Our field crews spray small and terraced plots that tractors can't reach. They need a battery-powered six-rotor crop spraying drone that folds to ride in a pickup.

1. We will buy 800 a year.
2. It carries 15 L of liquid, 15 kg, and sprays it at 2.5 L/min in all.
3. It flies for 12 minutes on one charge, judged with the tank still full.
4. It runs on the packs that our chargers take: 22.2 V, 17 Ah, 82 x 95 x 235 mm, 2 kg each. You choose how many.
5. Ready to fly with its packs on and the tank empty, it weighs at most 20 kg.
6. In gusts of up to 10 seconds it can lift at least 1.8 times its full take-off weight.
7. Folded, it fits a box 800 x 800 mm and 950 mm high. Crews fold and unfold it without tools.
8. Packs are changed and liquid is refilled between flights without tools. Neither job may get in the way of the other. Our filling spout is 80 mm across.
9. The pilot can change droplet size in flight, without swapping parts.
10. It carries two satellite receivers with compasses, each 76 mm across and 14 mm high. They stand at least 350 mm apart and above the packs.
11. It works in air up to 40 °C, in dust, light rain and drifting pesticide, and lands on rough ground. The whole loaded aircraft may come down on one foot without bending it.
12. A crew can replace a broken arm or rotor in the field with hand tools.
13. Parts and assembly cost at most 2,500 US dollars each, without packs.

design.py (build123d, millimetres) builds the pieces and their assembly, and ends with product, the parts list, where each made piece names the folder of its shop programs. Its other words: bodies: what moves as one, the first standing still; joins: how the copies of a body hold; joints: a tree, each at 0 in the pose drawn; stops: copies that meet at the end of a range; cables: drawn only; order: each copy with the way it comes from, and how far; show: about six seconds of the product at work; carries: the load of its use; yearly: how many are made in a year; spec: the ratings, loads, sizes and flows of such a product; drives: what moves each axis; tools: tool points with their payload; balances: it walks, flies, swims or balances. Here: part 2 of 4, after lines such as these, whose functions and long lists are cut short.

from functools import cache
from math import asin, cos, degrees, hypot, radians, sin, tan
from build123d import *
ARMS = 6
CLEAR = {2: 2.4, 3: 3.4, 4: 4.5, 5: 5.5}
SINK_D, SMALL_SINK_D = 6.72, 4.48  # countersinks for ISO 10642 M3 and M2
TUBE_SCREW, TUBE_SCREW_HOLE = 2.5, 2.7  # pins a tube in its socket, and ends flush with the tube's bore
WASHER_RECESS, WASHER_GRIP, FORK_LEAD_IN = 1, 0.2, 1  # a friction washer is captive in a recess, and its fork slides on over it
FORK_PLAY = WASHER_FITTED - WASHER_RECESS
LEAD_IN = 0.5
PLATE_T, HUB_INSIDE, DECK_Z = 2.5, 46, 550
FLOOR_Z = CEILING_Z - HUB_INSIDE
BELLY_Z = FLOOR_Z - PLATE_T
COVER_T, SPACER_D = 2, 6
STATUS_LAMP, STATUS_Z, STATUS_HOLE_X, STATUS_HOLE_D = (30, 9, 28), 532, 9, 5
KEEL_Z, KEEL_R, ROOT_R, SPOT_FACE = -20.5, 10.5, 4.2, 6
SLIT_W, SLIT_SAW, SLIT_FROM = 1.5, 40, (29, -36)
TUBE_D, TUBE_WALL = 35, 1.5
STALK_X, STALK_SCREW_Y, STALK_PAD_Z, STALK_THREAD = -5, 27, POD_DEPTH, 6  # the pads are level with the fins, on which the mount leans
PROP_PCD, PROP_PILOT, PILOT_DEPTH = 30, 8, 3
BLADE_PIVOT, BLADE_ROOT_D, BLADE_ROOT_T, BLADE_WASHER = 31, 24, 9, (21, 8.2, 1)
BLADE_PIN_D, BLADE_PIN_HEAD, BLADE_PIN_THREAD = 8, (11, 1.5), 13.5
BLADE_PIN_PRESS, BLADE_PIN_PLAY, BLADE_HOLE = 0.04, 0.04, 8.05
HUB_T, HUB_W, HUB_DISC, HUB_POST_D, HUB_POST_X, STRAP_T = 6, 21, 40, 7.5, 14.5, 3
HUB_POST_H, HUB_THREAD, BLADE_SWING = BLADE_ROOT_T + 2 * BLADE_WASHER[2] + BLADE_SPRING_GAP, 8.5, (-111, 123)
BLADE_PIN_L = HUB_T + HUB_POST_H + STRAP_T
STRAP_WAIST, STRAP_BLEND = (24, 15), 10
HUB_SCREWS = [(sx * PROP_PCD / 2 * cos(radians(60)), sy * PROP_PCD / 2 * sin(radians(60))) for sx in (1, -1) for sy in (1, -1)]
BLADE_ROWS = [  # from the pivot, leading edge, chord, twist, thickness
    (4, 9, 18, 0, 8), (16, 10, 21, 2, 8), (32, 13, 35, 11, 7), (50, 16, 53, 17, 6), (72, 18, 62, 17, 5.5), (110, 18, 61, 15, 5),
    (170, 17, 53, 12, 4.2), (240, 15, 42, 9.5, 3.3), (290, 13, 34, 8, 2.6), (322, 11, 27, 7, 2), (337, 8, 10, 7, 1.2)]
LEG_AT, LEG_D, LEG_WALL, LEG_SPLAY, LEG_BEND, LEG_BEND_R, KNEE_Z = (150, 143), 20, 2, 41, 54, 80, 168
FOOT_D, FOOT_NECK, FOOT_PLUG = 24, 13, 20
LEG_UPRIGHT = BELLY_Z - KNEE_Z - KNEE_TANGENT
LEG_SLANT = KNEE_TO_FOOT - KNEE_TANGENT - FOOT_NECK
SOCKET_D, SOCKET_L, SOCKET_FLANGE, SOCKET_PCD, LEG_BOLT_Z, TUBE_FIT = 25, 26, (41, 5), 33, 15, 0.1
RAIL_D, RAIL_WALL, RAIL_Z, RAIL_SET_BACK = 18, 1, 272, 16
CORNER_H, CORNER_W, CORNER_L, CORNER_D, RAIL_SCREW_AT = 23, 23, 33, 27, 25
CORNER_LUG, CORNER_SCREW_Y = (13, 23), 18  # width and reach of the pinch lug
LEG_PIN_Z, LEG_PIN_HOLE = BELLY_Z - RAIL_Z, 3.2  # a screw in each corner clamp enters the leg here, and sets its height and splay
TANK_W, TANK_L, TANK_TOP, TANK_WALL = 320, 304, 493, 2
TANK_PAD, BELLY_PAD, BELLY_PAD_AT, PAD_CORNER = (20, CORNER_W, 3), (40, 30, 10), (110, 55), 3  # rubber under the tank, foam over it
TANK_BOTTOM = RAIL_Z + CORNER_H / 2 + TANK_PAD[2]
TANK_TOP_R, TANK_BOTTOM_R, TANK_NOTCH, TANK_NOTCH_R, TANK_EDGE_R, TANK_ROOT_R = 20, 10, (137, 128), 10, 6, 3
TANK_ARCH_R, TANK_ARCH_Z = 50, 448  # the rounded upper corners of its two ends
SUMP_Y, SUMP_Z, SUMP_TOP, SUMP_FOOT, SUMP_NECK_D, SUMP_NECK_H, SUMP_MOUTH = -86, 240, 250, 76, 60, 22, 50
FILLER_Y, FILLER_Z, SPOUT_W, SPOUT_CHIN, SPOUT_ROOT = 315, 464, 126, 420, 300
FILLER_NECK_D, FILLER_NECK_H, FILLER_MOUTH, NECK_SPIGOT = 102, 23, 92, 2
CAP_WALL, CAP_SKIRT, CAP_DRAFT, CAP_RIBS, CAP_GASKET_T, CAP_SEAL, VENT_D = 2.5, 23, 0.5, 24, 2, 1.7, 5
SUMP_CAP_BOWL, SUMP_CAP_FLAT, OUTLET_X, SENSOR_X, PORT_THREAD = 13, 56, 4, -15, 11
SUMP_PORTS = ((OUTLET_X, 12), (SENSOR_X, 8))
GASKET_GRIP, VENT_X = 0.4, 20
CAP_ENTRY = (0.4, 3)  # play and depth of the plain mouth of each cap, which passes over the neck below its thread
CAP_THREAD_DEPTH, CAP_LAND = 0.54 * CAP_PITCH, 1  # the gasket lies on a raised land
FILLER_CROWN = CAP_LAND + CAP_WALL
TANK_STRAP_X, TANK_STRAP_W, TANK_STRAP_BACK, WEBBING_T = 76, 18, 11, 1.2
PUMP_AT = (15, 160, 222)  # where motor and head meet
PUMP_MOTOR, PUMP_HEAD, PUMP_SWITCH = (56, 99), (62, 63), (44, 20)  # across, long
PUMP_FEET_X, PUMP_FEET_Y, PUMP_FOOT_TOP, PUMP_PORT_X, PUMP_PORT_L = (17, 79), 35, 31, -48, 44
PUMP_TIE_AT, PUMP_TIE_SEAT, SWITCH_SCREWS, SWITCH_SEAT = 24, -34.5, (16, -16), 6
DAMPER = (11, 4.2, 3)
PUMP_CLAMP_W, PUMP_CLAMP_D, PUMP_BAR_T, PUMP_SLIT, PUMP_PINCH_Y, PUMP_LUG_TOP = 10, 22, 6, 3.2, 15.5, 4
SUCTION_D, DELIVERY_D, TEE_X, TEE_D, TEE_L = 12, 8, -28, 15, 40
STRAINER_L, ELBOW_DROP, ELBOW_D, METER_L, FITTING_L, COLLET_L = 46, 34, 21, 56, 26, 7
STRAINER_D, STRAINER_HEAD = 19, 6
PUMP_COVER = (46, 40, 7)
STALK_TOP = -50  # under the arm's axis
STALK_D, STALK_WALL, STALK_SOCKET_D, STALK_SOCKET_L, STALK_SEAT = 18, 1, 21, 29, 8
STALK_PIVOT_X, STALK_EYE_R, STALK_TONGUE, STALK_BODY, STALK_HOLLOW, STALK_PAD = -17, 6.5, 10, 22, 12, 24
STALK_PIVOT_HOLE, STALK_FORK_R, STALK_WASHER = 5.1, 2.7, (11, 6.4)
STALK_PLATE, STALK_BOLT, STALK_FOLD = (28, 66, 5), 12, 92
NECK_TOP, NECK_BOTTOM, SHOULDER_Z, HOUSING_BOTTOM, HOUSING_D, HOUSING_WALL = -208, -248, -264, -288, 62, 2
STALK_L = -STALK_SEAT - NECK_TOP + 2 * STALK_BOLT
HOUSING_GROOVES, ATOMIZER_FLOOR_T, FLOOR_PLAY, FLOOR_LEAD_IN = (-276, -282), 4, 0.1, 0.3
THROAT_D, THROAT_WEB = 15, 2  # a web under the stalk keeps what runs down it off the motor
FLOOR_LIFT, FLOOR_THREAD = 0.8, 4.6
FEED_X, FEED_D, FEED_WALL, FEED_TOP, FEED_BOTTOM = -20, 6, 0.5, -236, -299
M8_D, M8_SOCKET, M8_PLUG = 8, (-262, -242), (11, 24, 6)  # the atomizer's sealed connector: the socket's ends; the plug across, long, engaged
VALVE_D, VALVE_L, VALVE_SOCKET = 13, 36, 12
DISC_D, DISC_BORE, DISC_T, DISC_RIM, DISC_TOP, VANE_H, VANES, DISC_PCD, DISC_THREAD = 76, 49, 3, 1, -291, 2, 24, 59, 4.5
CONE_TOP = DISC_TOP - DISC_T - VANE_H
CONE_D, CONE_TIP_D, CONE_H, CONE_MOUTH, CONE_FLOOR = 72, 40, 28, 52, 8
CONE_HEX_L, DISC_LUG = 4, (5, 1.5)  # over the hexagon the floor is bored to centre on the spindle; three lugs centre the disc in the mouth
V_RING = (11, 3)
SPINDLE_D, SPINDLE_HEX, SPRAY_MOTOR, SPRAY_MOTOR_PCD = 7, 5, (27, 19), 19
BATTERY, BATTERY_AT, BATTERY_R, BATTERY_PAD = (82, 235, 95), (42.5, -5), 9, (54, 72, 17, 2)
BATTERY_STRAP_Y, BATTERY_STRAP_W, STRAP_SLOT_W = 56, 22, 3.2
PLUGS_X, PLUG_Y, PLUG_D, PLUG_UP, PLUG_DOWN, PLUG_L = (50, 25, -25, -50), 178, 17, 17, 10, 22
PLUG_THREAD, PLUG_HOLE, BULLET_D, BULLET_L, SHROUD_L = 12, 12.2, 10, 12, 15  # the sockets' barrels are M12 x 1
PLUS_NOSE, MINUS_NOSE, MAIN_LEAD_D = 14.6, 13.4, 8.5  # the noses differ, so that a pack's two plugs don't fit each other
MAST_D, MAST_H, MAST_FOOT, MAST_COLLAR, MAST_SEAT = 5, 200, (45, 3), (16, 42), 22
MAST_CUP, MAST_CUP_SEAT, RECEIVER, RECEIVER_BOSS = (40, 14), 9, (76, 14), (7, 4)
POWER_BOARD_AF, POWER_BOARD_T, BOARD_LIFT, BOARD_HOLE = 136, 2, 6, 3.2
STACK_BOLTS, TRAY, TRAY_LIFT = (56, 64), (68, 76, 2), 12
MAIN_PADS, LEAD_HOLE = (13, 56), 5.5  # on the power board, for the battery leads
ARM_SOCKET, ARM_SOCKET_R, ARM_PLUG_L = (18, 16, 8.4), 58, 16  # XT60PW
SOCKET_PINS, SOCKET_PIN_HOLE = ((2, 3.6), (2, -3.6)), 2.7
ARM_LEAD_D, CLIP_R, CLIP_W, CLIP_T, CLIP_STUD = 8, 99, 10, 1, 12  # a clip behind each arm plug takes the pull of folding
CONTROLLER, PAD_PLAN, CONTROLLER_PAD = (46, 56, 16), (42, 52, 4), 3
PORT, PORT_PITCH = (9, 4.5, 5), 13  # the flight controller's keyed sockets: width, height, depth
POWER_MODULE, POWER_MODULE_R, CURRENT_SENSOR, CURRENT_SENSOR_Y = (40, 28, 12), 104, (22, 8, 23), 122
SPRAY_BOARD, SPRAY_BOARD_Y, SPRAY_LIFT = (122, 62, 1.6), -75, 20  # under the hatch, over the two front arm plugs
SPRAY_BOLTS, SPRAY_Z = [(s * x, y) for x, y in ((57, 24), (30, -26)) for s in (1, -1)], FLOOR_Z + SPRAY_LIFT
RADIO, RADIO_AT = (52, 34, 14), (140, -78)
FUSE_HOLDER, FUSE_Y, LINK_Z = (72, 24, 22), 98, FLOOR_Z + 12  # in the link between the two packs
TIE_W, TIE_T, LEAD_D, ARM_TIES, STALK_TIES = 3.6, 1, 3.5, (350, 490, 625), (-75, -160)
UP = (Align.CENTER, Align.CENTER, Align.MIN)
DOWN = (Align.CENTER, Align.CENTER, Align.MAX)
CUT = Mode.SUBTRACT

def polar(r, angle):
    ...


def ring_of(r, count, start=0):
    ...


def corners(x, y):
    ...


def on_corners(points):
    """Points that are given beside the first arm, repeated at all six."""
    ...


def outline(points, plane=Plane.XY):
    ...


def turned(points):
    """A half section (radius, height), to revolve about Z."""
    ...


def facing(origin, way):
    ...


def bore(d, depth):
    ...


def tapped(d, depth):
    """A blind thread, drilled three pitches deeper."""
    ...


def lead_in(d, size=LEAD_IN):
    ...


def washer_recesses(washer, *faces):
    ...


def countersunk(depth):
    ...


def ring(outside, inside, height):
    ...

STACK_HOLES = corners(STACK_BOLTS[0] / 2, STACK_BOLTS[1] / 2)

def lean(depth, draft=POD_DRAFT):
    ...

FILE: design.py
# ================================================================ propeller
def make_blade_hub():
    with BuildPart() as hub:
        with BuildSketch() as plan:
            SlotCenterToCenter(2 * BLADE_PIVOT, HUB_W)
            Circle(HUB_DISC / 2)
            fillet([v for v in plan.vertices() if abs(hypot(v.X, v.Y) - HUB_DISC / 2) < 0.01 and abs(v.Y) > 1], 6)
        extrude(amount=HUB_T)
        with Locations([(x, 0, HUB_T) for x in (-HUB_POST_X, 0, HUB_POST_X)]):
            Cylinder(HUB_POST_D / 2, HUB_POST_H, align=UP)
        with Locations([(s * HUB_POST_X, 0, HUB_T + HUB_POST_H) for s in (1, -1)]):
            tapped(4, HUB_THREAD)
        with Locations((0, 0, HUB_T)), Locations(HUB_SCREWS):
            bore(CLEAR[3], HUB_T)
        with Locations([facing((s * BLADE_PIVOT, 0, 0), (0, 0, -1)) for s in (1, -1)]):
            bore(BLADE_PIN_D, HUB_T)
            bore(BLADE_PIN_HEAD[0] + 0.5, BLADE_PIN_HEAD[1])
        with Locations(facing((0, 0, 0), (0, 0, -1))):  # fits the motor's spigot
            bore(PROP_PILOT, PILOT_DEPTH)
            lead_in(PROP_PILOT)
    return hub.part


PIN_SEAT_R, PIN_SHANK_R = (BLADE_PIN_D + BLADE_PIN_PRESS) / 2, (BLADE_PIN_D - BLADE_PIN_PLAY) / 2
BLADE_PIN_OUTSIDE = [(PIN_SHANK_R - 0.3, BLADE_PIN_L), (PIN_SHANK_R, BLADE_PIN_L - 0.3), (PIN_SHANK_R, HUB_T), (PIN_SEAT_R, HUB_T - 1), (PIN_SEAT_R, BLADE_PIN_HEAD[1]),
                     (BLADE_PIN_HEAD[0] / 2, BLADE_PIN_HEAD[1]), (BLADE_PIN_HEAD[0] / 2, 0)]


def make_blade_pin():
    """Pressed through the hub from below, and borne at its top by the strap. The blade turns on its plain shank, and the bolt is tightened on its end"""
    with BuildPart() as pin:
        revolve(turned([(0, 0), (0, BLADE_PIN_L)] + BLADE_PIN_OUTSIDE), Axis.Z)
        with Locations((0, 0, BLADE_PIN_L)):
            tapped(5, BLADE_PIN_THREAD)
    return pin.part


def make_blade_strap():
    with BuildPart() as strap:
        with BuildSketch() as plan:
            SlotCenterToCenter(2 * BLADE_PIVOT, HUB_W)
            with Locations([(0, s * (STRAP_WAIST[1] / 2 + STRAP_BLEND)) for s in (1, -1)]):
                SlotCenterToCenter(STRAP_WAIST[0], 2 * STRAP_BLEND, mode=CUT)
            fillet([v for v in plan.vertices() if STRAP_WAIST[0] / 2 + 1 < abs(v.X) < BLADE_PIVOT - 1], STRAP_BLEND)
            with Locations((BLADE_PIVOT, 0), (-BLADE_PIVOT, 0)):
                Circle(BLADE_PIN_D / 2, mode=CUT)
            with Locations((HUB_POST_X, 0), (-HUB_POST_X, 0)):
                Circle(CLEAR[4] / 2, mode=CUT)
        extrude(amount=STRAP_T)
    return strap.part


def aerofoil(x, lead, chord, twist, thick):
    """A cambered section with a blunt trailing edge; near the root it is nearly an ellipse."""
    full = min(max((thick / chord - 0.15) / 0.2, 0), 1)
    points = []
    for k in range(13):
        s = (1 + cos(radians(30 * k))) / 2
        half = thick * ((1 - full) * 1.3 * s**0.5 * (1 - s) + full * (s * (1 - s)) ** 0.5) + 0.25 * s
        y, z = lead - chord * s, (1 - full) * chord * (0.12 * s * (1 - s) - 0.02) + (half if k <= 6 else -half)
        points.append(tuple(Vector(y, z).rotate(Axis.Z, twist))[:2])
    with BuildSketch(Plane.YZ.offset(x).shift_origin((x, 0, BLADE_ROOT_T / 2))) as section:
        with BuildLine():
            Spline(*points)
            Line(points[-1], points[0])
        make_face()
    return section.sketch.face()


@cache
def make_anticlockwise_blade():
    """For the rotors that turn anticlockwise, seen from above."""
    with BuildPart() as blade:
        loft([aerofoil(*row) for row in BLADE_ROWS])
        Cylinder(BLADE_ROOT_D / 2, BLADE_ROOT_T, align=UP)
        Hole(BLADE_HOLE / 2)
    return blade.part


def make_clockwise_blade():
    with BuildPart() as blade:
        add(make_anticlockwise_blade())
        mirror(about=Plane.XZ, mode=Mode.REPLACE)
    return blade.part


def make_blade_washer():
    return ring(*BLADE_WASHER)


# ================================================================ legs and cradle
def make_leg():
    with BuildPart() as leg:
        with BuildLine(Plane.XZ) as path:
            Line((0, 0), (0, -LEG_UPRIGHT))
            JernArc((0, -LEG_UPRIGHT), (0, -1), LEG_BEND_R, LEG_BEND)
            PolarLine((LEG_BEND_R * (1 - cos(radians(LEG_BEND))), -LEG_UPRIGHT - LEG_BEND_R * sin(radians(LEG_BEND))), LEG_SLANT, LEG_BEND - 90)
        with BuildSketch():
            Circle(LEG_D / 2)
            Circle(LEG_D / 2 - LEG_WALL, mode=CUT)
        sweep(path=path.wire())
        with Locations(facing((0, LEG_D / 2, -LEG_BOLT_Z), (0, 1, 0))):
            bore(4.2, LEG_D)
        with Locations([facing((*polar(LEG_D / 2, s * LEG_SPLAY), -LEG_PIN_Z), (*polar(1, s * LEG_SPLAY), 0)) for s in (1, -1)]):  # one for each hand; the clamp covers the other
            bore(LEG_PIN_HOLE, LEG_D / 4)
    return leg.part


def foot_hollow(beyond=0):
    end = FOOT_NECK + FOOT_PLUG
    with BuildPart() as hollow:
        revolve(turned([(0, -4), (3, -4), (4.5, -2), (5.2, end), (5.2, end + 1 + beyond), (0, end + 1 + beyond)]), Axis.Z)
    return hollow.part


def make_foot():
    """A ball on a hollow plug, which is a little larger than the leg's bore and has three barbs."""
    plug, neck = LEG_D / 2 - LEG_WALL + 0.2, LEG_D / 2
    barbs = [p for z in (3, 8, 13) for p in ((plug - 0.1, FOOT_NECK + z), (plug + 0.3, FOOT_NECK + z + 0.5), (plug - 0.1, FOOT_NECK + z + 3))]
    with BuildPart() as foot:
        Sphere(FOOT_D / 2)
        revolve(turned([(0, 0), (neck + 0.2, 0), (neck, FOOT_NECK), (plug, FOOT_NECK), *barbs, (plug - 0.15, FOOT_NECK + FOOT_PLUG - 2), (plug - 1, FOOT_NECK + FOOT_PLUG), (0, FOOT_NECK + FOOT_PLUG)]), Axis.Z)
        add(foot_hollow(), mode=CUT)
    return foot.part


def make_leg_socket():
    r, hole, (flange, thick) = SOCKET_D / 2, (LEG_D + TUBE_FIT) / 2, SOCKET_FLANGE
    with BuildPart() as socket:
        revolve(turned([(hole, 0), (flange / 2, 0), (flange / 2, -thick), (r, -thick), (r, -SOCKET_L + LEAD_IN), (r - LEAD_IN, -SOCKET_L), (hole + LEAD_IN, -SOCKET_L), (hole, -SOCKET_L + LEAD_IN)]), Axis.Z)
        with Locations(ring_of(SOCKET_PCD / 2, 3, 180)):
            bore(3, thick)
        with Locations(facing((0, r, -LEG_BOLT_Z), (0, 1, 0))):
            bore(4.2, SOCKET_D)
    return socket.part


def make_corner_clamp():
    """A slit collar on the leg with a socket for each rail. Turned over, it serves the other hand."""
    with BuildPart() as clamp:
        with BuildSketch() as plan:
            Circle(CORNER_D / 2)
            Rectangle(CORNER_D, CORNER_D, align=(Align.MAX, Align.MIN), mode=CUT)
            Rectangle(CORNER_L, CORNER_W, align=(Align.MAX, Align.CENTER))
            Rectangle(CORNER_W, CORNER_L, align=(Align.CENTER, Align.MAX))
            Rectangle(*CORNER_LUG, align=(Align.CENTER, Align.MIN))
            fillet([v for v in plan.vertices() if hypot(v.X, v.Y) < CORNER_W - 4], ROOT_R)
            Circle((LEG_D + TUBE_FIT) / 2, mode=CUT)
            Rectangle(SLIT_W, CORNER_L, align=(Align.CENTER, Align.MIN), mode=CUT)
        extrude(amount=CORNER_H / 2, both=True)
        with Locations(facing((-CORNER_L, 0, 0), (-1, 0, 0)), facing((0, -CORNER_L, 0), (0, -1, 0))):
            bore(RAIL_D + TUBE_FIT, CORNER_L - RAIL_SET_BACK)
            lead_in(RAIL_D + TUBE_FIT)
        with Locations(facing((0, 0, CORNER_H / 2), (0, 0, 1)), facing((0, 0, -CORNER_H / 2), (0, 0, -1))):
            lead_in(LEG_D + TUBE_FIT)
        with Locations(facing((CORNER_D / 2, 0, 0), (1, 0, 0))):
            bore(3, CORNER_D / 2)
        with Locations(facing((-RAIL_SCREW_AT, CORNER_W / 2, 0), (0, 1, 0)), facing((CORNER_W / 2, -RAIL_SCREW_AT, 0), (1, 0, 0))):
            bore(TUBE_SCREW, CORNER_W / 2)
        with Locations(facing((CORNER_LUG[0] / 2, CORNER_SCREW_Y, 0), (1, 0, 0))):
            bore(4, CORNER_LUG[0])
            bore(CLEAR[4], CORNER_LUG[0] / 2)
    return clamp.part


def flat_pad(size):
    with BuildPart() as pad:
        with BuildSketch():
            RectangleRounded(*size[:2], PAD_CORNER)
        extrude(amount=size[2])
    return pad.part


def make_tank_pad():
    return flat_pad(TANK_PAD)


def make_belly_pad():
    # Squeezed by two fifths, four press the tank onto its rubber pads with about 240 N
    return flat_pad(BELLY_PAD)


def rail(half_span):
    with BuildPart() as tube:
        with BuildSketch(Plane.YZ):
            Circle(RAIL_D / 2)
            Circle(RAIL_D / 2 - RAIL_WALL, mode=CUT)
        extrude(amount=half_span - RAIL_SET_BACK, both=True)
        with Locations([facing((s * (half_span - RAIL_SCREW_AT), RAIL_D / 2, 0), (0, 1, 0)) for s in (1, -1)]):
            bore(TUBE_SCREW_HOLE, RAIL_D / 2)
    return tube.part


def make_cross_rail():
    return rail(LEG_AT[0])


def make_side_rail():
    return rail(LEG_AT[1])


# ================================================================ tank
def tank_profile(width, inset, plane):
    with BuildSketch(plane) as profile:
        with Locations((0, (TANK_TOP + TANK_BOTTOM) / 2)):
            Rectangle(width - 2 * inset, TANK_TOP - TANK_BOTTOM - 2 * inset)
        fillet(profile.vertices().group_by(Axis.Y)[-1], TANK_TOP_R - inset)
        fillet(profile.vertices().group_by(Axis.Y)[0], TANK_BOTTOM_R - inset)
    return profile.sketch


def tank_notches(inset):
    """The room for the four legs, which leaves an arched bulge on each end."""
    side, start = TANK_NOTCH[0] - inset, TANK_NOTCH[1] - inset
    with BuildPart() as notches:
        with BuildSketch(Plane.XZ.offset(start)):
            Rectangle(2 * TANK_W, DECK_Z, align=(Align.CENTER, Align.MIN))
            with Locations((0, TANK_ARCH_Z + TANK_ARCH_R - inset)):
                RectangleRounded(2 * side, 2 * DECK_Z, TANK_ARCH_R - inset, align=(Align.CENTER, Align.MAX), mode=CUT)
        extrude(amount=TANK_L / 2)
        fillet(notches.edges().group_by(Axis.Y)[-1].filter_by(lambda e: abs(e.center().X) < side + 1 and 1 < e.center().Z < DECK_Z - 1), TANK_NOTCH_R + inset)
        mirror(about=Plane.XZ)
    return notches.part


@cache
def tank_form(inset):
    """The tank as one solid, so far inside its outer faces. It bulges between the legs, which keep it in place."""
    with BuildPart() as box:
        extrude(tank_profile(TANK_W, inset, Plane.XZ), TANK_L, both=True)
        extrude(tank_profile(TANK_L, inset, Plane.YZ), TANK_W, both=True, mode=Mode.INTERSECT)
        notches = tank_notches(inset)
        add(notches, mode=CUT)
        fillet(new_edges(notches, combined=box.part).filter_by(lambda e: notches.distance_to(e @ 0.5) < 0.01), TANK_EDGE_R - inset)
    with BuildPart() as sump:
        rise = TANK_BOTTOM - SUMP_Z
        top, foot = SUMP_TOP / 2, SUMP_FOOT / 2
        extrude(outline([(-foot, SUMP_Z), (foot, SUMP_Z), (foot + (top - foot) * 1.3, SUMP_Z + rise * 1.3), (-foot - (top - foot) * 1.3, SUMP_Z + rise * 1.3)], Plane.XZ), TANK_L, both=True)
        extrude(outline([(SUMP_Y - foot, SUMP_Z), (SUMP_Y + foot, SUMP_Z), (top + (top - SUMP_Y - foot) * 0.3, SUMP_Z + rise * 1.3), (-top, SUMP_Z + rise * 1.3)], Plane.YZ), TANK_W, both=True, mode=Mode.INTERSECT)
        if inset:
            offset(amount=-inset, kind=Kind.INTERSECTION, mode=Mode.REPLACE)
        fillet(sump.edges().filter_by(lambda e: e.center().Z < TANK_BOTTOM), TANK_EDGE_R - inset)
        Box(SUMP_TOP + 12, SUMP_TOP + 6, DECK_Z, align=UP, mode=Mode.INTERSECT)
    with BuildPart() as spout:
        root, half = TANK_L / 2 - 10, SPOUT_W / 2
        with BuildSketch(), Locations((0, FILLER_Y)):
            Circle(half)
            Rectangle(SPOUT_W, FILLER_Y - root, align=(Align.CENTER, Align.MAX))
        extrude(amount=FILLER_Z)
        slope = (SPOUT_CHIN - SPOUT_ROOT) / (FILLER_Y + half - TANK_L / 2)
        extrude(outline([(0, 0), (2 * FILLER_Y, 0), *[(y, SPOUT_ROOT + slope * (y - TANK_L / 2)) for y in (2 * FILLER_Y, 0)]], Plane.YZ), SPOUT_W, both=True, mode=CUT)
        if inset:
            offset(amount=-inset, kind=Kind.INTERSECTION, mode=Mode.REPLACE)
        fillet(spout.edges().filter_by(lambda e: e.center().Y > root + 10 and abs((e % 0.5).Z) < 0.9), TANK_EDGE_R + 2 - inset)
    with BuildPart() as form:
        add([box.part, sump.part, spout.part])
        fillet(new_edges(box.part, sump.part, spout.part, combined=form.part), TANK_ROOT_R + inset)
    return form.part


def make_tank():
    with BuildPart() as tank:
        add(tank_form(0))
        add(tank_form(TANK_WALL), mode=CUT)
        with Locations(facing((0, FILLER_Y, FILLER_Z), (0, 0, 1))):
            bore(FILLER_MOUTH + 2 * NECK_SPIGOT, 2 * TANK_WALL)
        with Locations(facing((0, SUMP_Y, SUMP_Z), (0, 0, -1))):
            bore(SUMP_MOUTH + 2 * NECK_SPIGOT, 2 * TANK_WALL)
    return tank.part


def tank_neck(d, mouth, height):
    # A threaded neck that is spin-welded into the tank, whose even wall is too thin for a thread
    spigot = mouth / 2 + NECK_SPIGOT - 0.2
    with BuildPart() as neck:
        revolve(turned([(mouth / 2, -TANK_WALL), (spigot, -TANK_WALL), (spigot, 0), (d / 2, 0), (d / 2, height - LEAD_IN), (d / 2 - LEAD_IN, height), (mouth / 2, height)]), Axis.Z)
    return neck.part


def make_filler_neck():
    return tank_neck(FILLER_NECK_D, FILLER_MOUTH, FILLER_NECK_H)


def make_sump_neck():
    return tank_neck(SUMP_NECK_D, SUMP_MOUTH, SUMP_NECK_H)


def cap_skin(neck_d, crown):
    """A ribbed skirt round the neck, from the gasket's seat at z = 0 down, under the crown's half section."""
    r = neck_d / 2 + CAP_WALL
    with BuildPart() as skin:
        revolve(turned([(0, -CAP_SKIRT), (r + lean(CAP_SKIRT, 1), -CAP_SKIRT), (r, 0), *crown]), Axis.Z)
        with Locations((0, 0, -CAP_SKIRT)), PolarLocations(r, CAP_RIBS):
            Cone(1.6, 1, CAP_SKIRT - 1, align=UP)
    return skin.part


def filler_cap_skin():
    r = FILLER_NECK_D / 2 + CAP_WALL
    return cap_skin(FILLER_NECK_D, [(r - 1.5, FILLER_CROWN), (0, FILLER_CROWN)])


def cap_core(neck_d):
    """The moulded bore of a skirt, which leaves the stock for its thread."""
    r = neck_d / 2 - CAP_THREAD_DEPTH - 0.1
    return [(0, -CAP_SKIRT), (r, -CAP_SKIRT), (r - lean(CAP_SKIRT, CAP_DRAFT), 0)]


def cap_bore(neck_d):
    bore(neck_d, CAP_SKIRT)
    with Locations(facing((0, 0, -CAP_SKIRT), (0, 0, -1))):
        bore(neck_d + CAP_ENTRY[0], CAP_ENTRY[1])


def filler_cap_moulding():
    with BuildPart() as cap:
        add(filler_cap_skin())
        revolve(turned([*cap_core(FILLER_NECK_D), (FILLER_NECK_D / 2 - 3, 0), (FILLER_NECK_D / 2 - 3.2, CAP_LAND), (0, CAP_LAND)]), Axis.Z, mode=CUT)
        with Locations((VENT_X, 0, CAP_LAND)):  # for the vent valve
            Cone(VENT_D / 2 + 0.1, VENT_D / 2, CAP_WALL, align=UP, mode=CUT)
    return cap.part


def make_filler_cap():
    with BuildPart() as cap:
        add(filler_cap_moulding())
        cap_bore(FILLER_NECK_D)
    return cap.part


def sump_cap_skin():
    return cap_skin(SUMP_NECK_D, [(SUMP_NECK_D / 2 + CAP_WALL - 0.2, CAP_WALL), (SUMP_CAP_FLAT / 2 - 2, SUMP_CAP_BOWL), (0, SUMP_CAP_BOWL)])


def sump_cap_moulding():
    r, floor = SUMP_NECK_D / 2, SUMP_CAP_BOWL - CAP_WALL
    with BuildPart() as cap:
        add(sump_cap_skin())
        revolve(turned([*cap_core(SUMP_NECK_D), (r - 2.5, 0), (r - 2.7, 4), (SUMP_CAP_FLAT / 2 - 4, floor), (0, floor)]), Axis.Z, mode=CUT)
        for x, d in SUMP_PORTS:
            with Locations((x, 0, floor)):  # each fitting passes through, with a sealing washer outside and a nut inside
                Cone(d / 2 + 0.25, d / 2 + 0.15, CAP_WALL, align=UP, mode=CUT)
    return cap.part


def make_sump_cap():
    with BuildPart() as cap:
        add(sump_cap_moulding())
        cap_bore(SUMP_NECK_D)
    return cap.part


def make_filler_gasket():
    # Pressed into the relief behind the cap's thread
    return ring(FILLER_NECK_D + GASKET_GRIP, FILLER_MOUTH, CAP_GASKET_T)


def make_sump_gasket():
    return ring(SUMP_NECK_D + GASKET_GRIP, SUMP_MOUTH, CAP_GASKET_T)


def make_vent_valve():
    # A rubber duckbill: air comes in as the tank empties, and no liquid splashes out
    neck = VENT_D / 2 + 0.1
    with BuildPart() as valve:
        revolve(turned([(1.5, CAP_WALL + 0.8), (neck, CAP_WALL + 0.8), (neck + 0.7, CAP_WALL), (neck, CAP_WALL), (neck, 0), (neck + 2, 0), (neck + 2, -1), (neck, -1), (1.5, -9), (0.8, -9), (1.5, -1)]), Axis.Z)
    return valve.part


def make_tank_strap():
    """Webbing with an eye round the rear rail; it runs up the tank's back and is looped through the lower plate."""
    y, t = TANK_L / 2, WEBBING_T
    with BuildPart() as strap:
        with BuildSketch(Plane.YZ):
            with Locations((LEG_AT[1], RAIL_Z)):
                Circle(RAIL_D / 2 + t)
            with Locations((y, RAIL_Z)):
                Rectangle(t, FLOOR_Z - RAIL_Z, align=Align.MIN)
            with Locations((y + (TANK_STRAP_BACK + t) / 2, BELLY_Z + PLATE_T / 2)):
                Rectangle(TANK_STRAP_BACK + t, PLATE_T + 2 * t)
                Rectangle(TANK_STRAP_BACK - t, PLATE_T, mode=CUT)
            with Locations((LEG_AT[1], RAIL_Z)):
                Circle(RAIL_D / 2, mode=CUT)
        extrude(amount=TANK_STRAP_W / 2, both=True)
    return strap.part


# ================================================================ pump and plumbing
def make_strainer_head():
    """The strainer's brass head: M12 through the sump cap."""
    with BuildPart() as head:
        extrude(hex_key(STRAINER_D, 0), -STRAINER_HEAD)
        Cylinder(6, PORT_THREAD, align=UP)
        Hole(4)
    return head.part


def make_strainer():
    """An in-line strainer's clear bowl, with a 12 mm push-in stem below."""
    r = STRAINER_D / 2
    with BuildPart() as strainer:
        revolve(turned([(4, -STRAINER_HEAD), (r, -STRAINER_HEAD), (r, -STRAINER_L + 4), (SUCTION_D / 2, -STRAINER_L), (SUCTION_D / 2, -STRAINER_L - 18), (4, -STRAINER_L - 18),
                        (4, -STRAINER_L + 2), (r - 2.5, -STRAINER_L + 6), (r - 2.5, -STRAINER_HEAD - 3), (4, -STRAINER_HEAD - 3)]), Axis.Z)
    return strainer.part


def make_level_sensor():
    with BuildPart() as sensor:
        revolve(turned([(0, PORT_THREAD + 3), (3, PORT_THREAD + 3), (4, PORT_THREAD), (4, 0), (5.5, 0), (5.5, -26), (3.5, -28), (3.5, -36), (0, -36)]), Axis.Z)
        extrude(hex_key(13, 0), -9)
    return sensor.part


def make_sump_elbow():
    """A 12 mm push-in elbow, from its upper mouth; the other mouth looks along +y."""
    with BuildPart() as elbow:
        for d, mode in ((ELBOW_D, Mode.ADD), (SUCTION_D, CUT)):
            Cylinder(d / 2, ELBOW_DROP - COLLET_L, align=DOWN, mode=mode)
            with Locations(facing((0, 0, COLLET_L - ELBOW_DROP), (0, 1, 0))):
                Sphere(d / 2 + 0.3, mode=mode)
                Cylinder(d / 2 - 0.1 * (mode == Mode.ADD), FITTING_L, align=UP, mode=mode)
    return elbow.part


def collet(hose_d):
    with BuildPart() as release:
        r = hose_d / 2
        revolve(turned([(r, 0), (r + 2, 0), (r + 2, COLLET_L - 3), (r + 3, COLLET_L - 3), (r + 3, COLLET_L), (r, COLLET_L)]), Axis.Z)
    return release.part


def make_elbow_collet():
    return collet(SUCTION_D)


def make_hose_collet():
    return collet(DELIVERY_D)


PUMP_TIES = corners(PUMP_TIE_AT, PUMP_TIE_AT)


def make_pump_motor():
    d, length = PUMP_MOTOR
    with BuildPart() as motor:
        with BuildSketch(Plane.YZ):
            Circle(d / 2)
        extrude(amount=length)
        chamfer(motor.edges().sort_by(Axis.X)[-1], 5)
        with BuildSketch(Plane.YZ):
            RectangleRounded(PUMP_HEAD[0] - 2, PUMP_HEAD[0] - 2, 12)
        extrude(amount=6)
        with Locations([(x, 0, PUMP_FOOT_TOP) for x in PUMP_FEET_X]):
            Box(14, 2 * PUMP_FEET_Y + 14, 3, align=DOWN)
            Box(14, 24, 9, align=DOWN)
            with Locations((0, PUMP_FEET_Y), (0, -PUMP_FEET_Y)):
                bore(CLEAR[4], 3)
        with Locations(facing((length - 3, 0, 0), (1, 0, 0))):
            bore(8.1, length)
            with Locations((0, 0, -8)):
                bore(38, length - 19)
        with Locations([facing((0, y, z), (-1, 0, 0)) for y, z in PUMP_TIES]):
            bore(4, 6)
    return motor.part


def make_pump_rotor():
    """Armature, shaft and the eccentric with its ball bearing"""
    length = PUMP_MOTOR[1]
    with BuildPart() as rotor:
        revolve(outline([(-14, 0), (-14, 4), (14, 4), (14, 14), (20, 18), (62, 18), (68, 14), (68, 8), (84, 8), (84, 4), (length - 3.2, 4), (length - 3.2, 0)]), Axis.X)
        with Locations(facing((-14, 0, 1.2), (1, 0, 0))):
            Cylinder(11, 7, align=UP)
    return rotor.part

def make_pump_head():
    across, length = PUMP_HEAD
    with BuildPart() as head:
        with BuildSketch(Plane.YZ):
            RectangleRounded(across, across, 9)
        extrude(amount=-length)
        with BuildSketch(Plane.YZ.offset(-24)):  # the seam of crank case and valve block
            Rectangle(across + 2, across + 2)
            RectangleRounded(across - 2, across - 2, 8, mode=CUT)
        extrude(amount=-1.5, mode=CUT)
        with Locations(facing((-PUMP_COVER[0] / 2 - 2, 0, -across / 2), (0, 0, -1))):  # the bypass valve's cover and its screw
            Box(*PUMP_COVER, align=UP)
            Cylinder(6, PUMP_COVER[2] + 5, align=UP)
        with Locations(facing((PUMP_PORT_X, PUMP_PORT_L, 0), (0, 1, 0))):
            Cylinder(11, 2 * PUMP_PORT_L, align=DOWN)
            bore(12, 2 * PUMP_PORT_L)
        with Locations(facing((0, 0, 0), (1, 0, 0))):  # the crank room, and behind the diaphragm the valve room
            bore(46, 24)
            with Locations((0, 0, -26)):
                bore(46, 26)
        with Locations([facing((PUMP_TIE_SEAT, y, z), (1, 0, 0)) for y, z in PUMP_TIES]):
            bore(7.5, length)
            Cylinder(CLEAR[4] / 2, length, align=UP, mode=CUT)
        with Locations([facing((-length, 0, z), (-1, 0, 0)) for z in SWITCH_SCREWS]):
            bore(3, 8)
    return head.part


def make_pump_switch():
    across, length = PUMP_SWITCH
    with BuildPart() as switch:
        with BuildSketch(Plane.YZ):
            RectangleRounded(across - 8, across, 6)
        extrude(amount=-length)
        with Locations(facing((-length, 0, 0), (-1, 0, 0))):
            Cylinder(5, 5, align=UP)
        with Locations([facing((-SWITCH_SEAT, 0, z), (1, 0, 0)) for z in SWITCH_SCREWS]):
            bore(6, length)
            Cylinder(CLEAR[3] / 2, length, align=UP, mode=CUT)
    return switch.part


def make_pump_damper():
    return ring(*DAMPER)


PUMP_BAR_Z = PUMP_AT[2] + PUMP_FOOT_TOP + DAMPER[2] - RAIL_Z
PUMP_OFFSET = PUMP_AT[1] - LEG_AT[1]


def make_pump_clamp():
    """A slit ring on the rear rail with a bar for two of the pump's feet. It lies in its own XY, with y up."""
    with BuildPart() as clamp:
        with BuildSketch():
            Circle(PUMP_CLAMP_D / 2)
            with Locations((PUMP_OFFSET, PUMP_BAR_Z)):
                Rectangle(2 * PUMP_FEET_Y + 12, PUMP_BAR_T, align=(Align.CENTER, Align.MIN))
            with Locations((-PUMP_CLAMP_D / 2, PUMP_BAR_Z)):
                Rectangle(PUMP_CLAMP_D / 2, -PUMP_BAR_Z, align=Align.MIN)
            with Locations((0, PUMP_BAR_Z)):
                Rectangle(PUMP_PINCH_Y + 4.5, PUMP_LUG_TOP - PUMP_BAR_Z, align=Align.MIN)
            Circle(RAIL_D / 2, mode=CUT)
            with Locations((0, -PUMP_SLIT / 2)):
                Rectangle(PUMP_PINCH_Y + 6, PUMP_SLIT, align=(Align.MIN, Align.CENTER), mode=CUT)
        extrude(amount=PUMP_CLAMP_W / 2, both=True)
        with Locations(facing((PUMP_PINCH_Y, PUMP_LUG_TOP, 0), (0, 1, 0))):
            bore(3, PUMP_LUG_TOP - PUMP_BAR_Z)
            bore(CLEAR[3], PUMP_LUG_TOP)
        with Locations([facing((PUMP_OFFSET + s * PUMP_FEET_Y, PUMP_BAR_Z, 0), (0, -1, 0)) for s in (1, -1)]):
            bore(4, PUMP_BAR_T)
    return clamp.part


def make_flow_meter():
    """A turbine meter: M12 into the pump's inlet, and a 12 mm push-in mouth"""
    with BuildPart() as meter:
        revolve(turned([(4, -9), (6, -9), (6, 0), (10, 0), (10, 8), (16, 10), (16, 34), (10, 36), (10, METER_L), (SUCTION_D / 2, METER_L), (SUCTION_D / 2, 36), (4, 34)]), Axis.Z)
    return meter.part


def make_outlet_fitting():
    with BuildPart() as fitting:
        revolve(turned([(3, -9), (6, -9), (6, 0), (11, 0), (11, 14), (7.5, 19), (7.5, FITTING_L), (DELIVERY_D / 2, FITTING_L), (DELIVERY_D / 2, 10), (3, 10)]), Axis.Z)
    return fitting.part


def make_hose_tee():
    with BuildPart() as tee:
        for d, mode in ((TEE_D, Mode.ADD), (DELIVERY_D, CUT)):
            Cylinder(d / 2, TEE_L, rotation=(0, 90, 0), mode=mode)
            with Locations(facing((0, 0, 0), (0, 1, 0))):
                Cylinder(d / 2 - 0.2, TEE_L / 2, align=UP, mode=mode)
    return tee.part


def make_drip_valve():
    """Pushed onto the feed tube. It stops the tank siphoning out, and shares the flow evenly when the aircraft banks"""
    r, hose, tube = VALVE_D / 2, DELIVERY_D / 2, FEED_D / 2 - 0.06
    with BuildPart() as valve:
        revolve(turned([(tube, 0), (r - 1.5, 0), (r - 1.5, 4), (r, 6), (r, VALVE_L), (hose, VALVE_L), (hose, VALVE_L - VALVE_SOCKET), (2, VALVE_L - VALVE_SOCKET), (2, VALVE_SOCKET), (tube, VALVE_SOCKET)]), Axis.Z)
    return valve.part


def cable_tie(d, other_d, apart):
    """Drawn tight round a tube at the origin and a lead or hose that lies along +x of it."""
    with BuildPart() as tie:
        for grow, mode in ((TIE_T, Mode.ADD), (0, CUT)):
            a, b = d / 2 + grow, other_d / 2 + grow
            turn = 90 - degrees(asin((a - b) / apart))
            (x0, y0), (x1, y1) = polar(a, turn), polar(b, turn)
            with BuildSketch():
                with BuildLine():
                    ThreePointArc((x0, y0), (-a, 0), (x0, -y0))
                    ThreePointArc((apart + x1, y1), (apart + b, 0), (apart + x1, -y1))
                    Line((x0, y0), (apart + x1, y1))
                    Line((x0, -y0), (apart + x1, -y1))
                make_face()
            extrude(amount=TIE_W / 2, both=True, mode=mode)
    return tie.part


def make_rail_tie():
    return cable_tie(RAIL_D, LEAD_D + 0.5, (RAIL_D + LEAD_D + 0.5) / 2)


def make_tee_tie():
    return cable_tie(RAIL_D, TEE_D, (RAIL_D + TEE_D) / 2)


def make_arm_tie():
    return cable_tie(TUBE_D, DELIVERY_D + 0.5, (TUBE_D + DELIVERY_D + 0.5) / 2)


def make_stalk_tie():
    return cable_tie(STALK_D, STALK_D - 1, DELIVERY_D + 1.5)


def make_mast_tie():
    return cable_tie(MAST_D, LEAD_D, (MAST_D + LEAD_D) / 2)


# ================================================================ stalk and atomizer
STALK_SEAT_Z = -STALK_PAD_Z - STALK_TOP
STALK_FORK = STALK_TONGUE + 2 * FORK_PLAY
STALK_FORK_END = STALK_PIVOT_X + STALK_EYE_R + STALK_FORK_R


def make_stalk_mount():
    with BuildPart() as mount:
        with BuildSketch(Plane.XY.offset(STALK_SEAT_Z)):
            RectangleRounded(*STALK_PLATE[:2], 8)
            with Locations((0, STALK_SCREW_Y), (0, -STALK_SCREW_Y)):
                Circle(CLEAR[4] / 2, mode=CUT)
        extrude(amount=-STALK_PLATE[2])
        with BuildSketch(Plane.XZ):
            Rectangle(STALK_BODY, STALK_SEAT_Z - 1, align=(Align.CENTER, Align.MIN))
            with Locations((STALK_PIVOT_X, 0)):
                Circle(STALK_EYE_R)
                Rectangle(STALK_PAD - STALK_PIVOT_X, STALK_EYE_R, align=Align.MIN)
                Polygon((0, 0), (STALK_BODY / 2, 0), (STALK_BODY / 2, 2 * STALK_EYE_R), polar(STALK_EYE_R, 120), align=None)
        extrude(amount=STALK_BODY / 2, both=True)
        with BuildSketch(), Locations((STALK_FORK_END - STALK_BODY / 2, 0)):
            RectangleRounded(STALK_BODY, STALK_FORK, STALK_FORK_R)
        extrude(amount=2 * STALK_EYE_R, both=True, mode=CUT)
        with BuildSketch(Plane.YZ), Locations((0, -STALK_EYE_R)):  # the fork's lead-in
            Trapezoid(STALK_FORK + 2 * FORK_LEAD_IN, FORK_LEAD_IN, 45, align=(Align.CENTER, Align.MIN))
        extrude(amount=2 * STALK_PIVOT_X, mode=CUT)
        with Locations(facing((STALK_PIVOT_X, STALK_BODY / 2, 0), (0, 1, 0))):
            bore(STALK_PIVOT_HOLE, STALK_BODY)
        Cylinder(STALK_HOLLOW / 2, STALK_SEAT_Z, align=UP, mode=CUT)
    return mount.part


def make_stalk_socket():
    with BuildPart() as socket:
        with BuildSketch() as plan:
            Circle(STALK_SOCKET_D / 2)
            with Locations((STALK_PIVOT_X - STALK_EYE_R, 0)):
                Rectangle(STALK_PAD - STALK_PIVOT_X + STALK_EYE_R, STALK_TONGUE, align=(Align.MIN, Align.CENTER))
            fillet([v for v in plan.vertices() if abs(v.X) < STALK_SOCKET_D / 2 and abs(v.Y) > 1], ROOT_R)
        extrude(amount=-STALK_TONGUE)
        Cylinder(STALK_SOCKET_D / 2, STALK_SOCKET_L, align=DOWN)
        with BuildSketch(Plane.XZ), Locations((STALK_PIVOT_X, 0)):
            Circle(STALK_EYE_R)
        extrude(amount=STALK_TONGUE / 2, both=True)
        with Locations(facing((STALK_PIVOT_X, STALK_TONGUE / 2, 0), (0, 1, 0))):
            bore(STALK_PIVOT_HOLE, STALK_TONGUE)
        washer_recesses(STALK_WASHER, *(facing((STALK_PIVOT_X, s * STALK_TONGUE / 2, 0), (0, s, 0)) for s in (1, -1)))
        with Locations(facing((0, 0, -STALK_SOCKET_L), (0, 0, -1))):
            bore(STALK_D + TUBE_FIT, STALK_SOCKET_L - STALK_SEAT)
            lead_in(STALK_D + TUBE_FIT)
        with Locations(facing((0, STALK_SOCKET_D / 2, -STALK_SEAT - STALK_BOLT), (0, 1, 0))):
            bore(3.2, STALK_SOCKET_D)
    return socket.part


def make_stalk_tube():
    with BuildPart() as tube:
        Cylinder(STALK_D / 2, STALK_L, align=DOWN)
        bore(STALK_D - 2 * STALK_WALL, STALK_L)
        with Locations([facing((0, STALK_D / 2, z), (0, 1, 0)) for z in (-STALK_BOLT, STALK_BOLT - STALK_L)]):
            bore(3.2, STALK_D)
    return tube.part


FLOOR_BOTTOM = HOUSING_BOTTOM + FLOOR_LIFT
FLOOR_TOP = FLOOR_BOTTOM + ATOMIZER_FLOOR_T
HOUSING_BORE = HOUSING_D - 2 * HOUSING_WALL
ATOMIZER_LEAD_ANGLE = 120
ATOMIZER_LEAD_AT = polar(-FEED_X, ATOMIZER_LEAD_ANGLE)
HOUSING_OUTSIDE = [(STALK_SOCKET_D / 2 - LEAD_IN, NECK_TOP), (STALK_SOCKET_D / 2, NECK_TOP - LEAD_IN), (STALK_SOCKET_D / 2, NECK_BOTTOM), (HOUSING_D / 2, SHOULDER_Z), (HOUSING_D / 2, HOUSING_BOTTOM)]
HOUSING_INSIDE = [(HOUSING_BORE / 2, HOUSING_BOTTOM), (HOUSING_BORE / 2, FLOOR_TOP), (HOUSING_BORE / 2 - 0.8, FLOOR_TOP), (HOUSING_BORE / 2 - 0.8, SHOULDER_Z - 0.5), (THROAT_D / 2, NECK_BOTTOM)]
STALK_END = -STALK_SEAT - STALK_L
THROAT_END = STALK_END - THROAT_WEB
HOUSING_WEB = [(THROAT_D / 2, THROAT_END), (0, THROAT_END), (0, STALK_END)]
HOUSING_SOCKET = [(THROAT_D / 2, STALK_END), ((STALK_D + TUBE_FIT) / 2, STALK_END), ((STALK_D + TUBE_FIT) / 2, NECK_TOP - LEAD_IN), ((STALK_D + TUBE_FIT) / 2 + LEAD_IN, NECK_TOP)]
GROOVE = (1.5, 0.6)  # width, depth


def floor_screws(d, floor_z):
    """Three places round the rim of the atomizer's floor, looking outward."""
    return [facing((x * d / 2, y * d / 2, floor_z + ATOMIZER_FLOOR_T / 2), (x, y, 0)) for x, y in ring_of(1, 3)]


def make_atomizer_housing():
    with BuildPart() as housing:
        revolve(turned(HOUSING_OUTSIDE + HOUSING_INSIDE + HOUSING_WEB + HOUSING_SOCKET), Axis.Z)
        with BuildSketch(Plane.XZ), Locations([(HOUSING_D / 2, z) for z in HOUSING_GROOVES]):
            Rectangle(2 * GROOVE[1], GROOVE[0])
        revolve(axis=Axis.Z, mode=CUT)
        with Locations(facing((0, STALK_SOCKET_D / 2, NECK_TOP - STALK_BOLT), (0, 1, 0))):
            bore(3.2, STALK_SOCKET_D)
        for (x, y), d in (((FEED_X, 0), FEED_D + TUBE_FIT), (ATOMIZER_LEAD_AT, M8_D + TUBE_FIT)):
            with Locations((x, y, NECK_BOTTOM)):
                bore(d, NECK_BOTTOM - SHOULDER_Z)
        with Locations(floor_screws(HOUSING_D, FLOOR_BOTTOM)):
            bore(CLEAR[2], 2 * HOUSING_WALL)
            with Locations((0, 0, LEAD_IN)):
                Cone(CLEAR[2] / 2, SMALL_SINK_D / 2 + LEAD_IN, (SMALL_SINK_D - CLEAR[2]) / 2 + LEAD_IN, align=DOWN, mode=CUT)
    return housing.part


def make_atomizer_floor():
    # Three screws hold it in the housing; it carries the motor and steadies the feed tube
    with BuildPart() as floor:
        Cylinder((HOUSING_BORE - FLOOR_PLAY) / 2, ATOMIZER_FLOOR_T, align=UP)
        chamfer(floor.edges().sort_by(Axis.Z)[-1], FLOOR_LEAD_IN)
        with Locations((0, 0, ATOMIZER_FLOOR_T)):
            bore(SPINDLE_D + 1, ATOMIZER_FLOOR_T)
            with Locations((FEED_X, 0)):
                bore(FEED_D + TUBE_FIT, ATOMIZER_FLOOR_T)
        with Locations([facing(p, (0, 0, -1)) for p in ring_of(SPRAY_MOTOR_PCD / 2, 2, 90)]):
            countersunk(ATOMIZER_FLOOR_T)
        with Locations(floor_screws(HOUSING_BORE, 0)):
            tapped(2, FLOOR_THREAD)
    return floor.part


def make_feed_tube():
    return ring(FEED_D, FEED_D - 2 * FEED_WALL, FEED_TOP - FEED_BOTTOM)


def make_atomizer_socket():
    # Potted into the housing's shoulder
    with BuildPart() as socket:
        Cylinder(M8_D / 2, M8_SOCKET[1] - M8_SOCKET[0], align=DOWN)
        bore(M8_D - 2.4, M8_PLUG[2])
    return socket.part


def make_atomizer_plug():
    d, length, engaged = M8_PLUG
    with BuildPart() as plug:
        revolve(turned([(M8_D / 2, -engaged), (d / 2, -engaged), (d / 2, 4), (d / 2 - 1, 5), (d / 2 - 1, length - 14), (LEAD_D / 2 + 0.8, length - engaged), (0, length - engaged), (0, 0), (M8_D / 2, 0)]), Axis.Z)
    return plug.part


def make_spindle_seal():
    # A V-ring: it turns with the spindle, and its lip runs on the floor
    (d, height), shaft = V_RING, SPINDLE_D / 2 - 0.2
    with BuildPart() as seal:
        revolve(turned([(shaft, -height), (d / 2, -height), (d / 2, 1.5 - height), (shaft + 1, 1.6 - height), (d / 2, -0.3), (d / 2 - 0.3, 0.2), (shaft, 1.8 - height)]), Axis.Z)
    return seal.part


def make_spray_motor_stator():
    # A 2212 outrunner with two sealed bearings in its tower
    d, height = SPRAY_MOTOR
    with BuildPart() as stator:
        revolve(turned([(SPINDLE_D / 2 + 0.05, 0), (d / 2, 0), (d / 2, 5), (7, 5), (7, 7), (d / 2 - 2.8, 7), (d / 2 - 2.8, height - 3.5), (5.5, height - 3.5), (5.5, height - 2.1), (SPINDLE_D / 2 + 0.05, height - 2.1)]), Axis.Z)
        with Locations(ring_of(SPRAY_MOTOR_PCD / 2, 2, 90)):
            Cylinder(1.5, 5, align=UP, mode=CUT)
    return stator.part


CONE_SEAT = CONE_TOP - CONE_H + CONE_HEX_L
SPINDLE_END = CONE_SEAT - FLOOR_TOP + 0.5 - CONE_HEX_L


def make_spray_motor_rotor():
    # The bell and its spindle, with a hexagon that drives the cone
    (d, height), shaft, seat = SPRAY_MOTOR, SPINDLE_D / 2 - 0.015, CONE_SEAT - FLOOR_TOP
    with BuildPart() as rotor:
        revolve(turned([(0, seat), (shaft, seat), (shaft, height - 2), (d / 2 - 2.5, height - 2), (d / 2 - 2.5, 5.6), (d / 2, 5.6), (d / 2, height - 2), (d / 2 - 3, height), (0, height)]), Axis.Z)
        extrude(hex_key(SPINDLE_HEX - 0.05, seat), SPINDLE_END - seat)
        with Locations((0, 0, SPINDLE_END)):
            Cylinder(1.5, 10, align=UP, mode=CUT)
    return rotor.part


def make_spray_controller():
    with BuildPart() as controller:
        with BuildSketch():
            RectangleRounded(10, 22, 2)
        extrude(amount=12)
    return controller.part


DISC_SCREWS = ring_of(DISC_PCD / 2, 3)
CONE_OUTSIDE = [(CONE_TIP_D / 2, -CONE_H), (CONE_D / 2, -2), (CONE_D / 2, 0)]
CONE_INSIDE = [(CONE_MOUTH / 2, 0), (CONE_MOUTH / 2, -15), (CONE_TIP_D / 2 + 1, CONE_FLOOR - CONE_H), (0, CONE_FLOOR - CONE_H)]


def make_spray_cone():
    """The spinning cup: the liquid climbs its wall and leaves between the disc's vanes."""
    with BuildPart() as cone:
        revolve(turned([(0, -CONE_H)] + CONE_OUTSIDE + CONE_INSIDE), Axis.Z)
        extrude(hex_key(SPINDLE_HEX, -CONE_H), CONE_HEX_L, mode=CUT)
        with Locations((0, 0, CONE_FLOOR - CONE_H)):
            bore(SPINDLE_D, CONE_FLOOR - CONE_HEX_L)
        with Locations(DISC_SCREWS):
            tapped(2, DISC_THREAD)
    return cone.part


def spray_disc_moulding():
    with BuildPart() as disc:
        revolve(turned([(DISC_BORE / 2, 0), (DISC_D / 2, 0), (DISC_D / 2 - 0.02, DISC_RIM), (DISC_D / 2 - 2, DISC_T), (DISC_BORE / 2 + 0.1, DISC_T)]), Axis.Z)
        with BuildSketch():
            with PolarLocations((CONE_MOUTH + CONE_D) / 4 + 0.5, VANES):
                Rectangle((CONE_D - CONE_MOUTH) / 2 - 1, 1.6)
            with Locations(DISC_SCREWS):
                Circle(2.8)
        extrude(amount=-VANE_H)
        with BuildSketch():
            Circle(CONE_MOUTH / 2)
            Circle(DISC_BORE / 2, mode=CUT)
            with PolarLocations(CONE_MOUTH / 2, len(DISC_SCREWS)):
                Rectangle(DISC_LUG[0], DISC_LUG[0], mode=Mode.INTERSECT)
        extrude(amount=-VANE_H - DISC_LUG[1])
    return disc.part


def make_spray_disc():
    with BuildPart() as disc:
        add(spray_disc_moulding())
        with Locations([(x, y, DISC_T) for x, y in DISC_SCREWS]):
            bore(CLEAR[2], DISC_T + VANE_H)
    return disc.part


# ================================================================ batteries, masts and electronics
def battery_pad_plan(y):
    with BuildSketch(Plane.XZ.offset(-y)) as plan:
        with Locations((0, BATTERY[2] / 2)):
            RectangleRounded(*BATTERY_PAD[:3])
    return plan.sketch


def make_battery():
    width, length, height = BATTERY
    with BuildPart() as battery:
        with BuildSketch(Plane.XZ), Locations((0, height / 2)):
            RectangleRounded(width, height, BATTERY_R)
        extrude(amount=length / 2, both=True)
        fillet(battery.edges().filter_by(Axis.Y, reverse=True), 3)
        for end in (1, -1):
            extrude(battery_pad_plan(end * length / 2), BATTERY_PAD[3], both=True, mode=CUT)
    return battery.part


def make_battery_pad():
    with BuildPart() as pad:
        extrude(battery_pad_plan(0), BATTERY_PAD[3] / 2, both=True)
    return pad.part


def make_battery_strap():
    """A loop over one pack, through the cover's slots and back under it."""
    with BuildPart() as strap:
        with BuildSketch(Plane.XZ):
            with BuildSketch(mode=Mode.PRIVATE) as inside:
                with Locations((0, -COVER_T)):
                    Rectangle(BATTERY[0], BATTERY[2] + COVER_T, align=(Align.CENTER, Align.MIN))
                fillet(inside.vertices().group_by(Axis.Y)[-1], BATTERY_R)
            offset(inside.sketch, WEBBING_T)
            add(inside.sketch, mode=CUT)
        extrude(amount=BATTERY_STRAP_W / 2, both=True)
    return strap.part


def bullet_nose(d, face):
    """Half section of a female contact in its insulating nose, from its root at z = 0 to the axis."""
    return [(d / 2, 0), (d / 2, face * (SHROUD_L - 1)), (d / 2 - LEAD_IN, face * (SHROUD_L - LEAD_IN)), (BULLET_D / 2, face * (SHROUD_L - LEAD_IN)), (BULLET_D / 2, 0), (0, 0)]


def bullet_shroud(d, face):
    """Half section of a male contact, which stands back in the shroud that takes such a nose."""
    pin, hollow = BULLET_D / 2 + 0.02, d / 2 + 0.1
    return [(PLUG_D / 2, face * SHROUD_L), (hollow, face * SHROUD_L), (hollow, 0), (pin, 0), (pin, face * (BULLET_L - 1)), (pin - 1, face * BULLET_L), (0, face * BULLET_L)]


def power_socket(contact):
    """On the deck."""
    floor = PLUG_UP - SHROUD_L
    with BuildPart() as socket:
        revolve(turned([(0, -PLUG_DOWN), (PLUG_THREAD / 2, -PLUG_DOWN), (PLUG_THREAD / 2, 0), (PLUG_D / 2, 0), (PLUG_D / 2, floor), *[(r, z + floor) for r, z in contact]]), Axis.Z)
    return socket.part


def power_plug(contact):
    """On a pack's lead."""
    with BuildPart() as plug:
        revolve(turned([(0, PLUG_L), (MAIN_LEAD_D / 2 + 1, PLUG_L), (PLUG_D / 2 - 0.5, PLUG_L - 7), (PLUG_D / 2, 0), *contact]), Axis.Z)
    return plug.part


def make_plus_socket():
    return power_socket(bullet_shroud(PLUS_NOSE, 1))


def make_plus_plug():
    return power_plug(bullet_nose(PLUS_NOSE, -1))


def make_minus_socket():
    return power_socket(bullet_nose(MINUS_NOSE, 1))


def make_minus_plug():
    return power_plug(bullet_shroud(MINUS_NOSE, -1))


def box_unit(size, radius):
    with BuildPart() as unit:
        with BuildSketch():
            RectangleRounded(*size[:2], radius)
        extrude(amount=size[2])
        chamfer(unit.edges().group_by(Axis.Z)[-1], min(radius / 2, 1))
    return unit.part


def make_voltage_alarm():
    return box_unit((22, 26, 9), 2)


def make_status_lamp():
    with BuildPart() as lamp:
        add(box_unit((STATUS_LAMP[0], STATUS_LAMP[2], STATUS_LAMP[1]), 3))
        with Locations((0, 0, STATUS_LAMP[1])):
            Cone(4, 3, 1.5, align=UP)
    return lamp.part


def port(side, k):
    """The mouth of the k-th socket from the middle of the flight controller's side that looks so many degrees from +x."""
    reach = CONTROLLER[side // 90 % 2] / 2
    return Rot(0, 0, side) * Pos(reach, k * PORT_PITCH, CONTROLLER[2] / 2)


def make_flight_controller():
    width, height, depth = PORT
    with BuildPart() as controller:
        add(box_unit(CONTROLLER, 4))
        with Locations([port(side, k) for side in (0, 180) for k in (-1.5, -0.5, 0.5, 1.5)] + [port(side, k) for side in (90, 270) for k in (-1, 0, 1)]):
            Box(2 * depth, width, height, mode=CUT)
            with Locations((0, 0, height / 2)):  # the key
                Box(2 * depth, width / 3, 2, mode=CUT)
    return controller.part


def make_power_module():
    return box_unit(POWER_MODULE, 3)


def make_current_sensor():
    with BuildPart() as sensor:
        add(box_unit(CURRENT_SENSOR, 2))
        with Locations((0, 0, LINK_Z - FLOOR_Z)):
            Cylinder(MAIN_LEAD_D / 2 + 1, CURRENT_SENSOR[1], rotation=(90, 0, 0), mode=CUT)
    return sensor.part


def make_controller_pad():
    with BuildPart() as pad:
        with BuildSketch():
            RectangleRounded(*PAD_PLAN)
        extrude(amount=CONTROLLER_PAD)
    return pad.part


def make_radio():
    return box_unit(RADIO, 3)


def make_power_board():
    with BuildPart() as board:
        with BuildSketch():
            RegularPolygon(POWER_BOARD_AF / 2, ARMS, major_radius=False, rotation=30)
            with Locations(STACK_HOLES):
                Circle(BOARD_HOLE / 2, mode=CUT)
            with Locations(MAIN_PADS, (-MAIN_PADS[0], MAIN_PADS[1])):
                Circle(LEAD_HOLE / 2, mode=CUT)
            with Locations(on_corners([(ARM_SOCKET_R + x, y) for x, y in SOCKET_PINS])):
                Circle(SOCKET_PIN_HOLE / 2, mode=CUT)
        extrude(amount=POWER_BOARD_T)
    return board.part


def make_spray_board():
    with BuildPart() as board:
        with BuildSketch():
            RectangleRounded(*SPRAY_BOARD[:2], 3)
            with Locations(SPRAY_BOLTS):
                Circle(BOARD_HOLE / 2, mode=CUT)
        extrude(amount=SPRAY_BOARD[2])
    return board.part


def plug_key(x, inset):
    """The keyed mouth of an XT60, across the arm."""
    half, top = ARM_SOCKET[1] / 2 - inset, ARM_SOCKET[2] - inset
    return outline([(-half, inset), (half - 2, inset), (half, inset + 2), (half, top - 2), (half - 2, top), (-half, top)], Plane.YZ.offset(x))


def make_arm_socket():
    with BuildPart() as socket:
        extrude(plug_key(0, 0), ARM_SOCKET[0], dir=(1, 0, 0))
        extrude(plug_key(ARM_SOCKET[0], 1), 7, dir=(-1, 0, 0), mode=CUT)
        with Locations(SOCKET_PINS):
            Cylinder(SOCKET_PIN_HOLE / 2 - 0.15, POWER_BOARD_T + 1, align=DOWN)
    return socket.part


def make_arm_plug():
    with BuildPart() as plug:
        extrude(plug_key(0, 0), ARM_PLUG_L, dir=(1, 0, 0))
        extrude(plug_key(0, 0.98), 7, dir=(-1, 0, 0))  # a tight push into its socket
    return plug.part


def make_fuse_holder():
    return box_unit(FUSE_HOLDER, 3)


def make_lead_clip():
    """A P-clip, from its seat on the spacer. The lead lies along x, toward +y of the bolt"""
    lead = (CLIP_STUD, POWER_BOARD_T + ARM_SOCKET[2] / 2)
    with BuildPart() as clip:
        with BuildSketch(Plane.YZ):
            with Locations(lead):
                Circle(ARM_LEAD_D / 2 + CLIP_T)
            with Locations((-CLIP_W / 2, 0)):
                Rectangle(CLIP_STUD + CLIP_W / 2, 2 * CLIP_T, align=Align.MIN)
            with Locations(lead):
                Circle(ARM_LEAD_D / 2, mode=CUT)
        extrude(amount=CLIP_W / 2, both=True)
        Hole(CLEAR[3] / 2)
    return clip.part


def stud_spacer(height):
    # Threaded: it makes its bolt a fixed stud, so that boards and clips come off through the hatch
    with BuildPart() as spacer:
        extrude(hex_key(5.5, 0), height)
        Hole(3 / 2)
    return spacer.part


def make_tray_spacer():
    return ring(SPACER_D, 3.2, TRAY_LIFT)


MAST_BASE_OUTSIDE = [(4.5, MAST_COLLAR[1]), (MAST_COLLAR[0] / 2, MAST_COLLAR[1] - 12), (MAST_COLLAR[0] / 2, MAST_FOOT[1]), (MAST_FOOT[0] / 2, MAST_FOOT[1]), (MAST_FOOT[0] / 2, 0)]
MAST_CUP_OUTSIDE = [(4.5, -MAST_CUP[1]), (10, -3), (MAST_CUP[0] / 2, -3), (MAST_CUP[0] / 2, 0)]
MAST_L = MAST_H - MAST_CUP[1] + MAST_CUP_SEAT - MAST_COLLAR[1] + MAST_SEAT
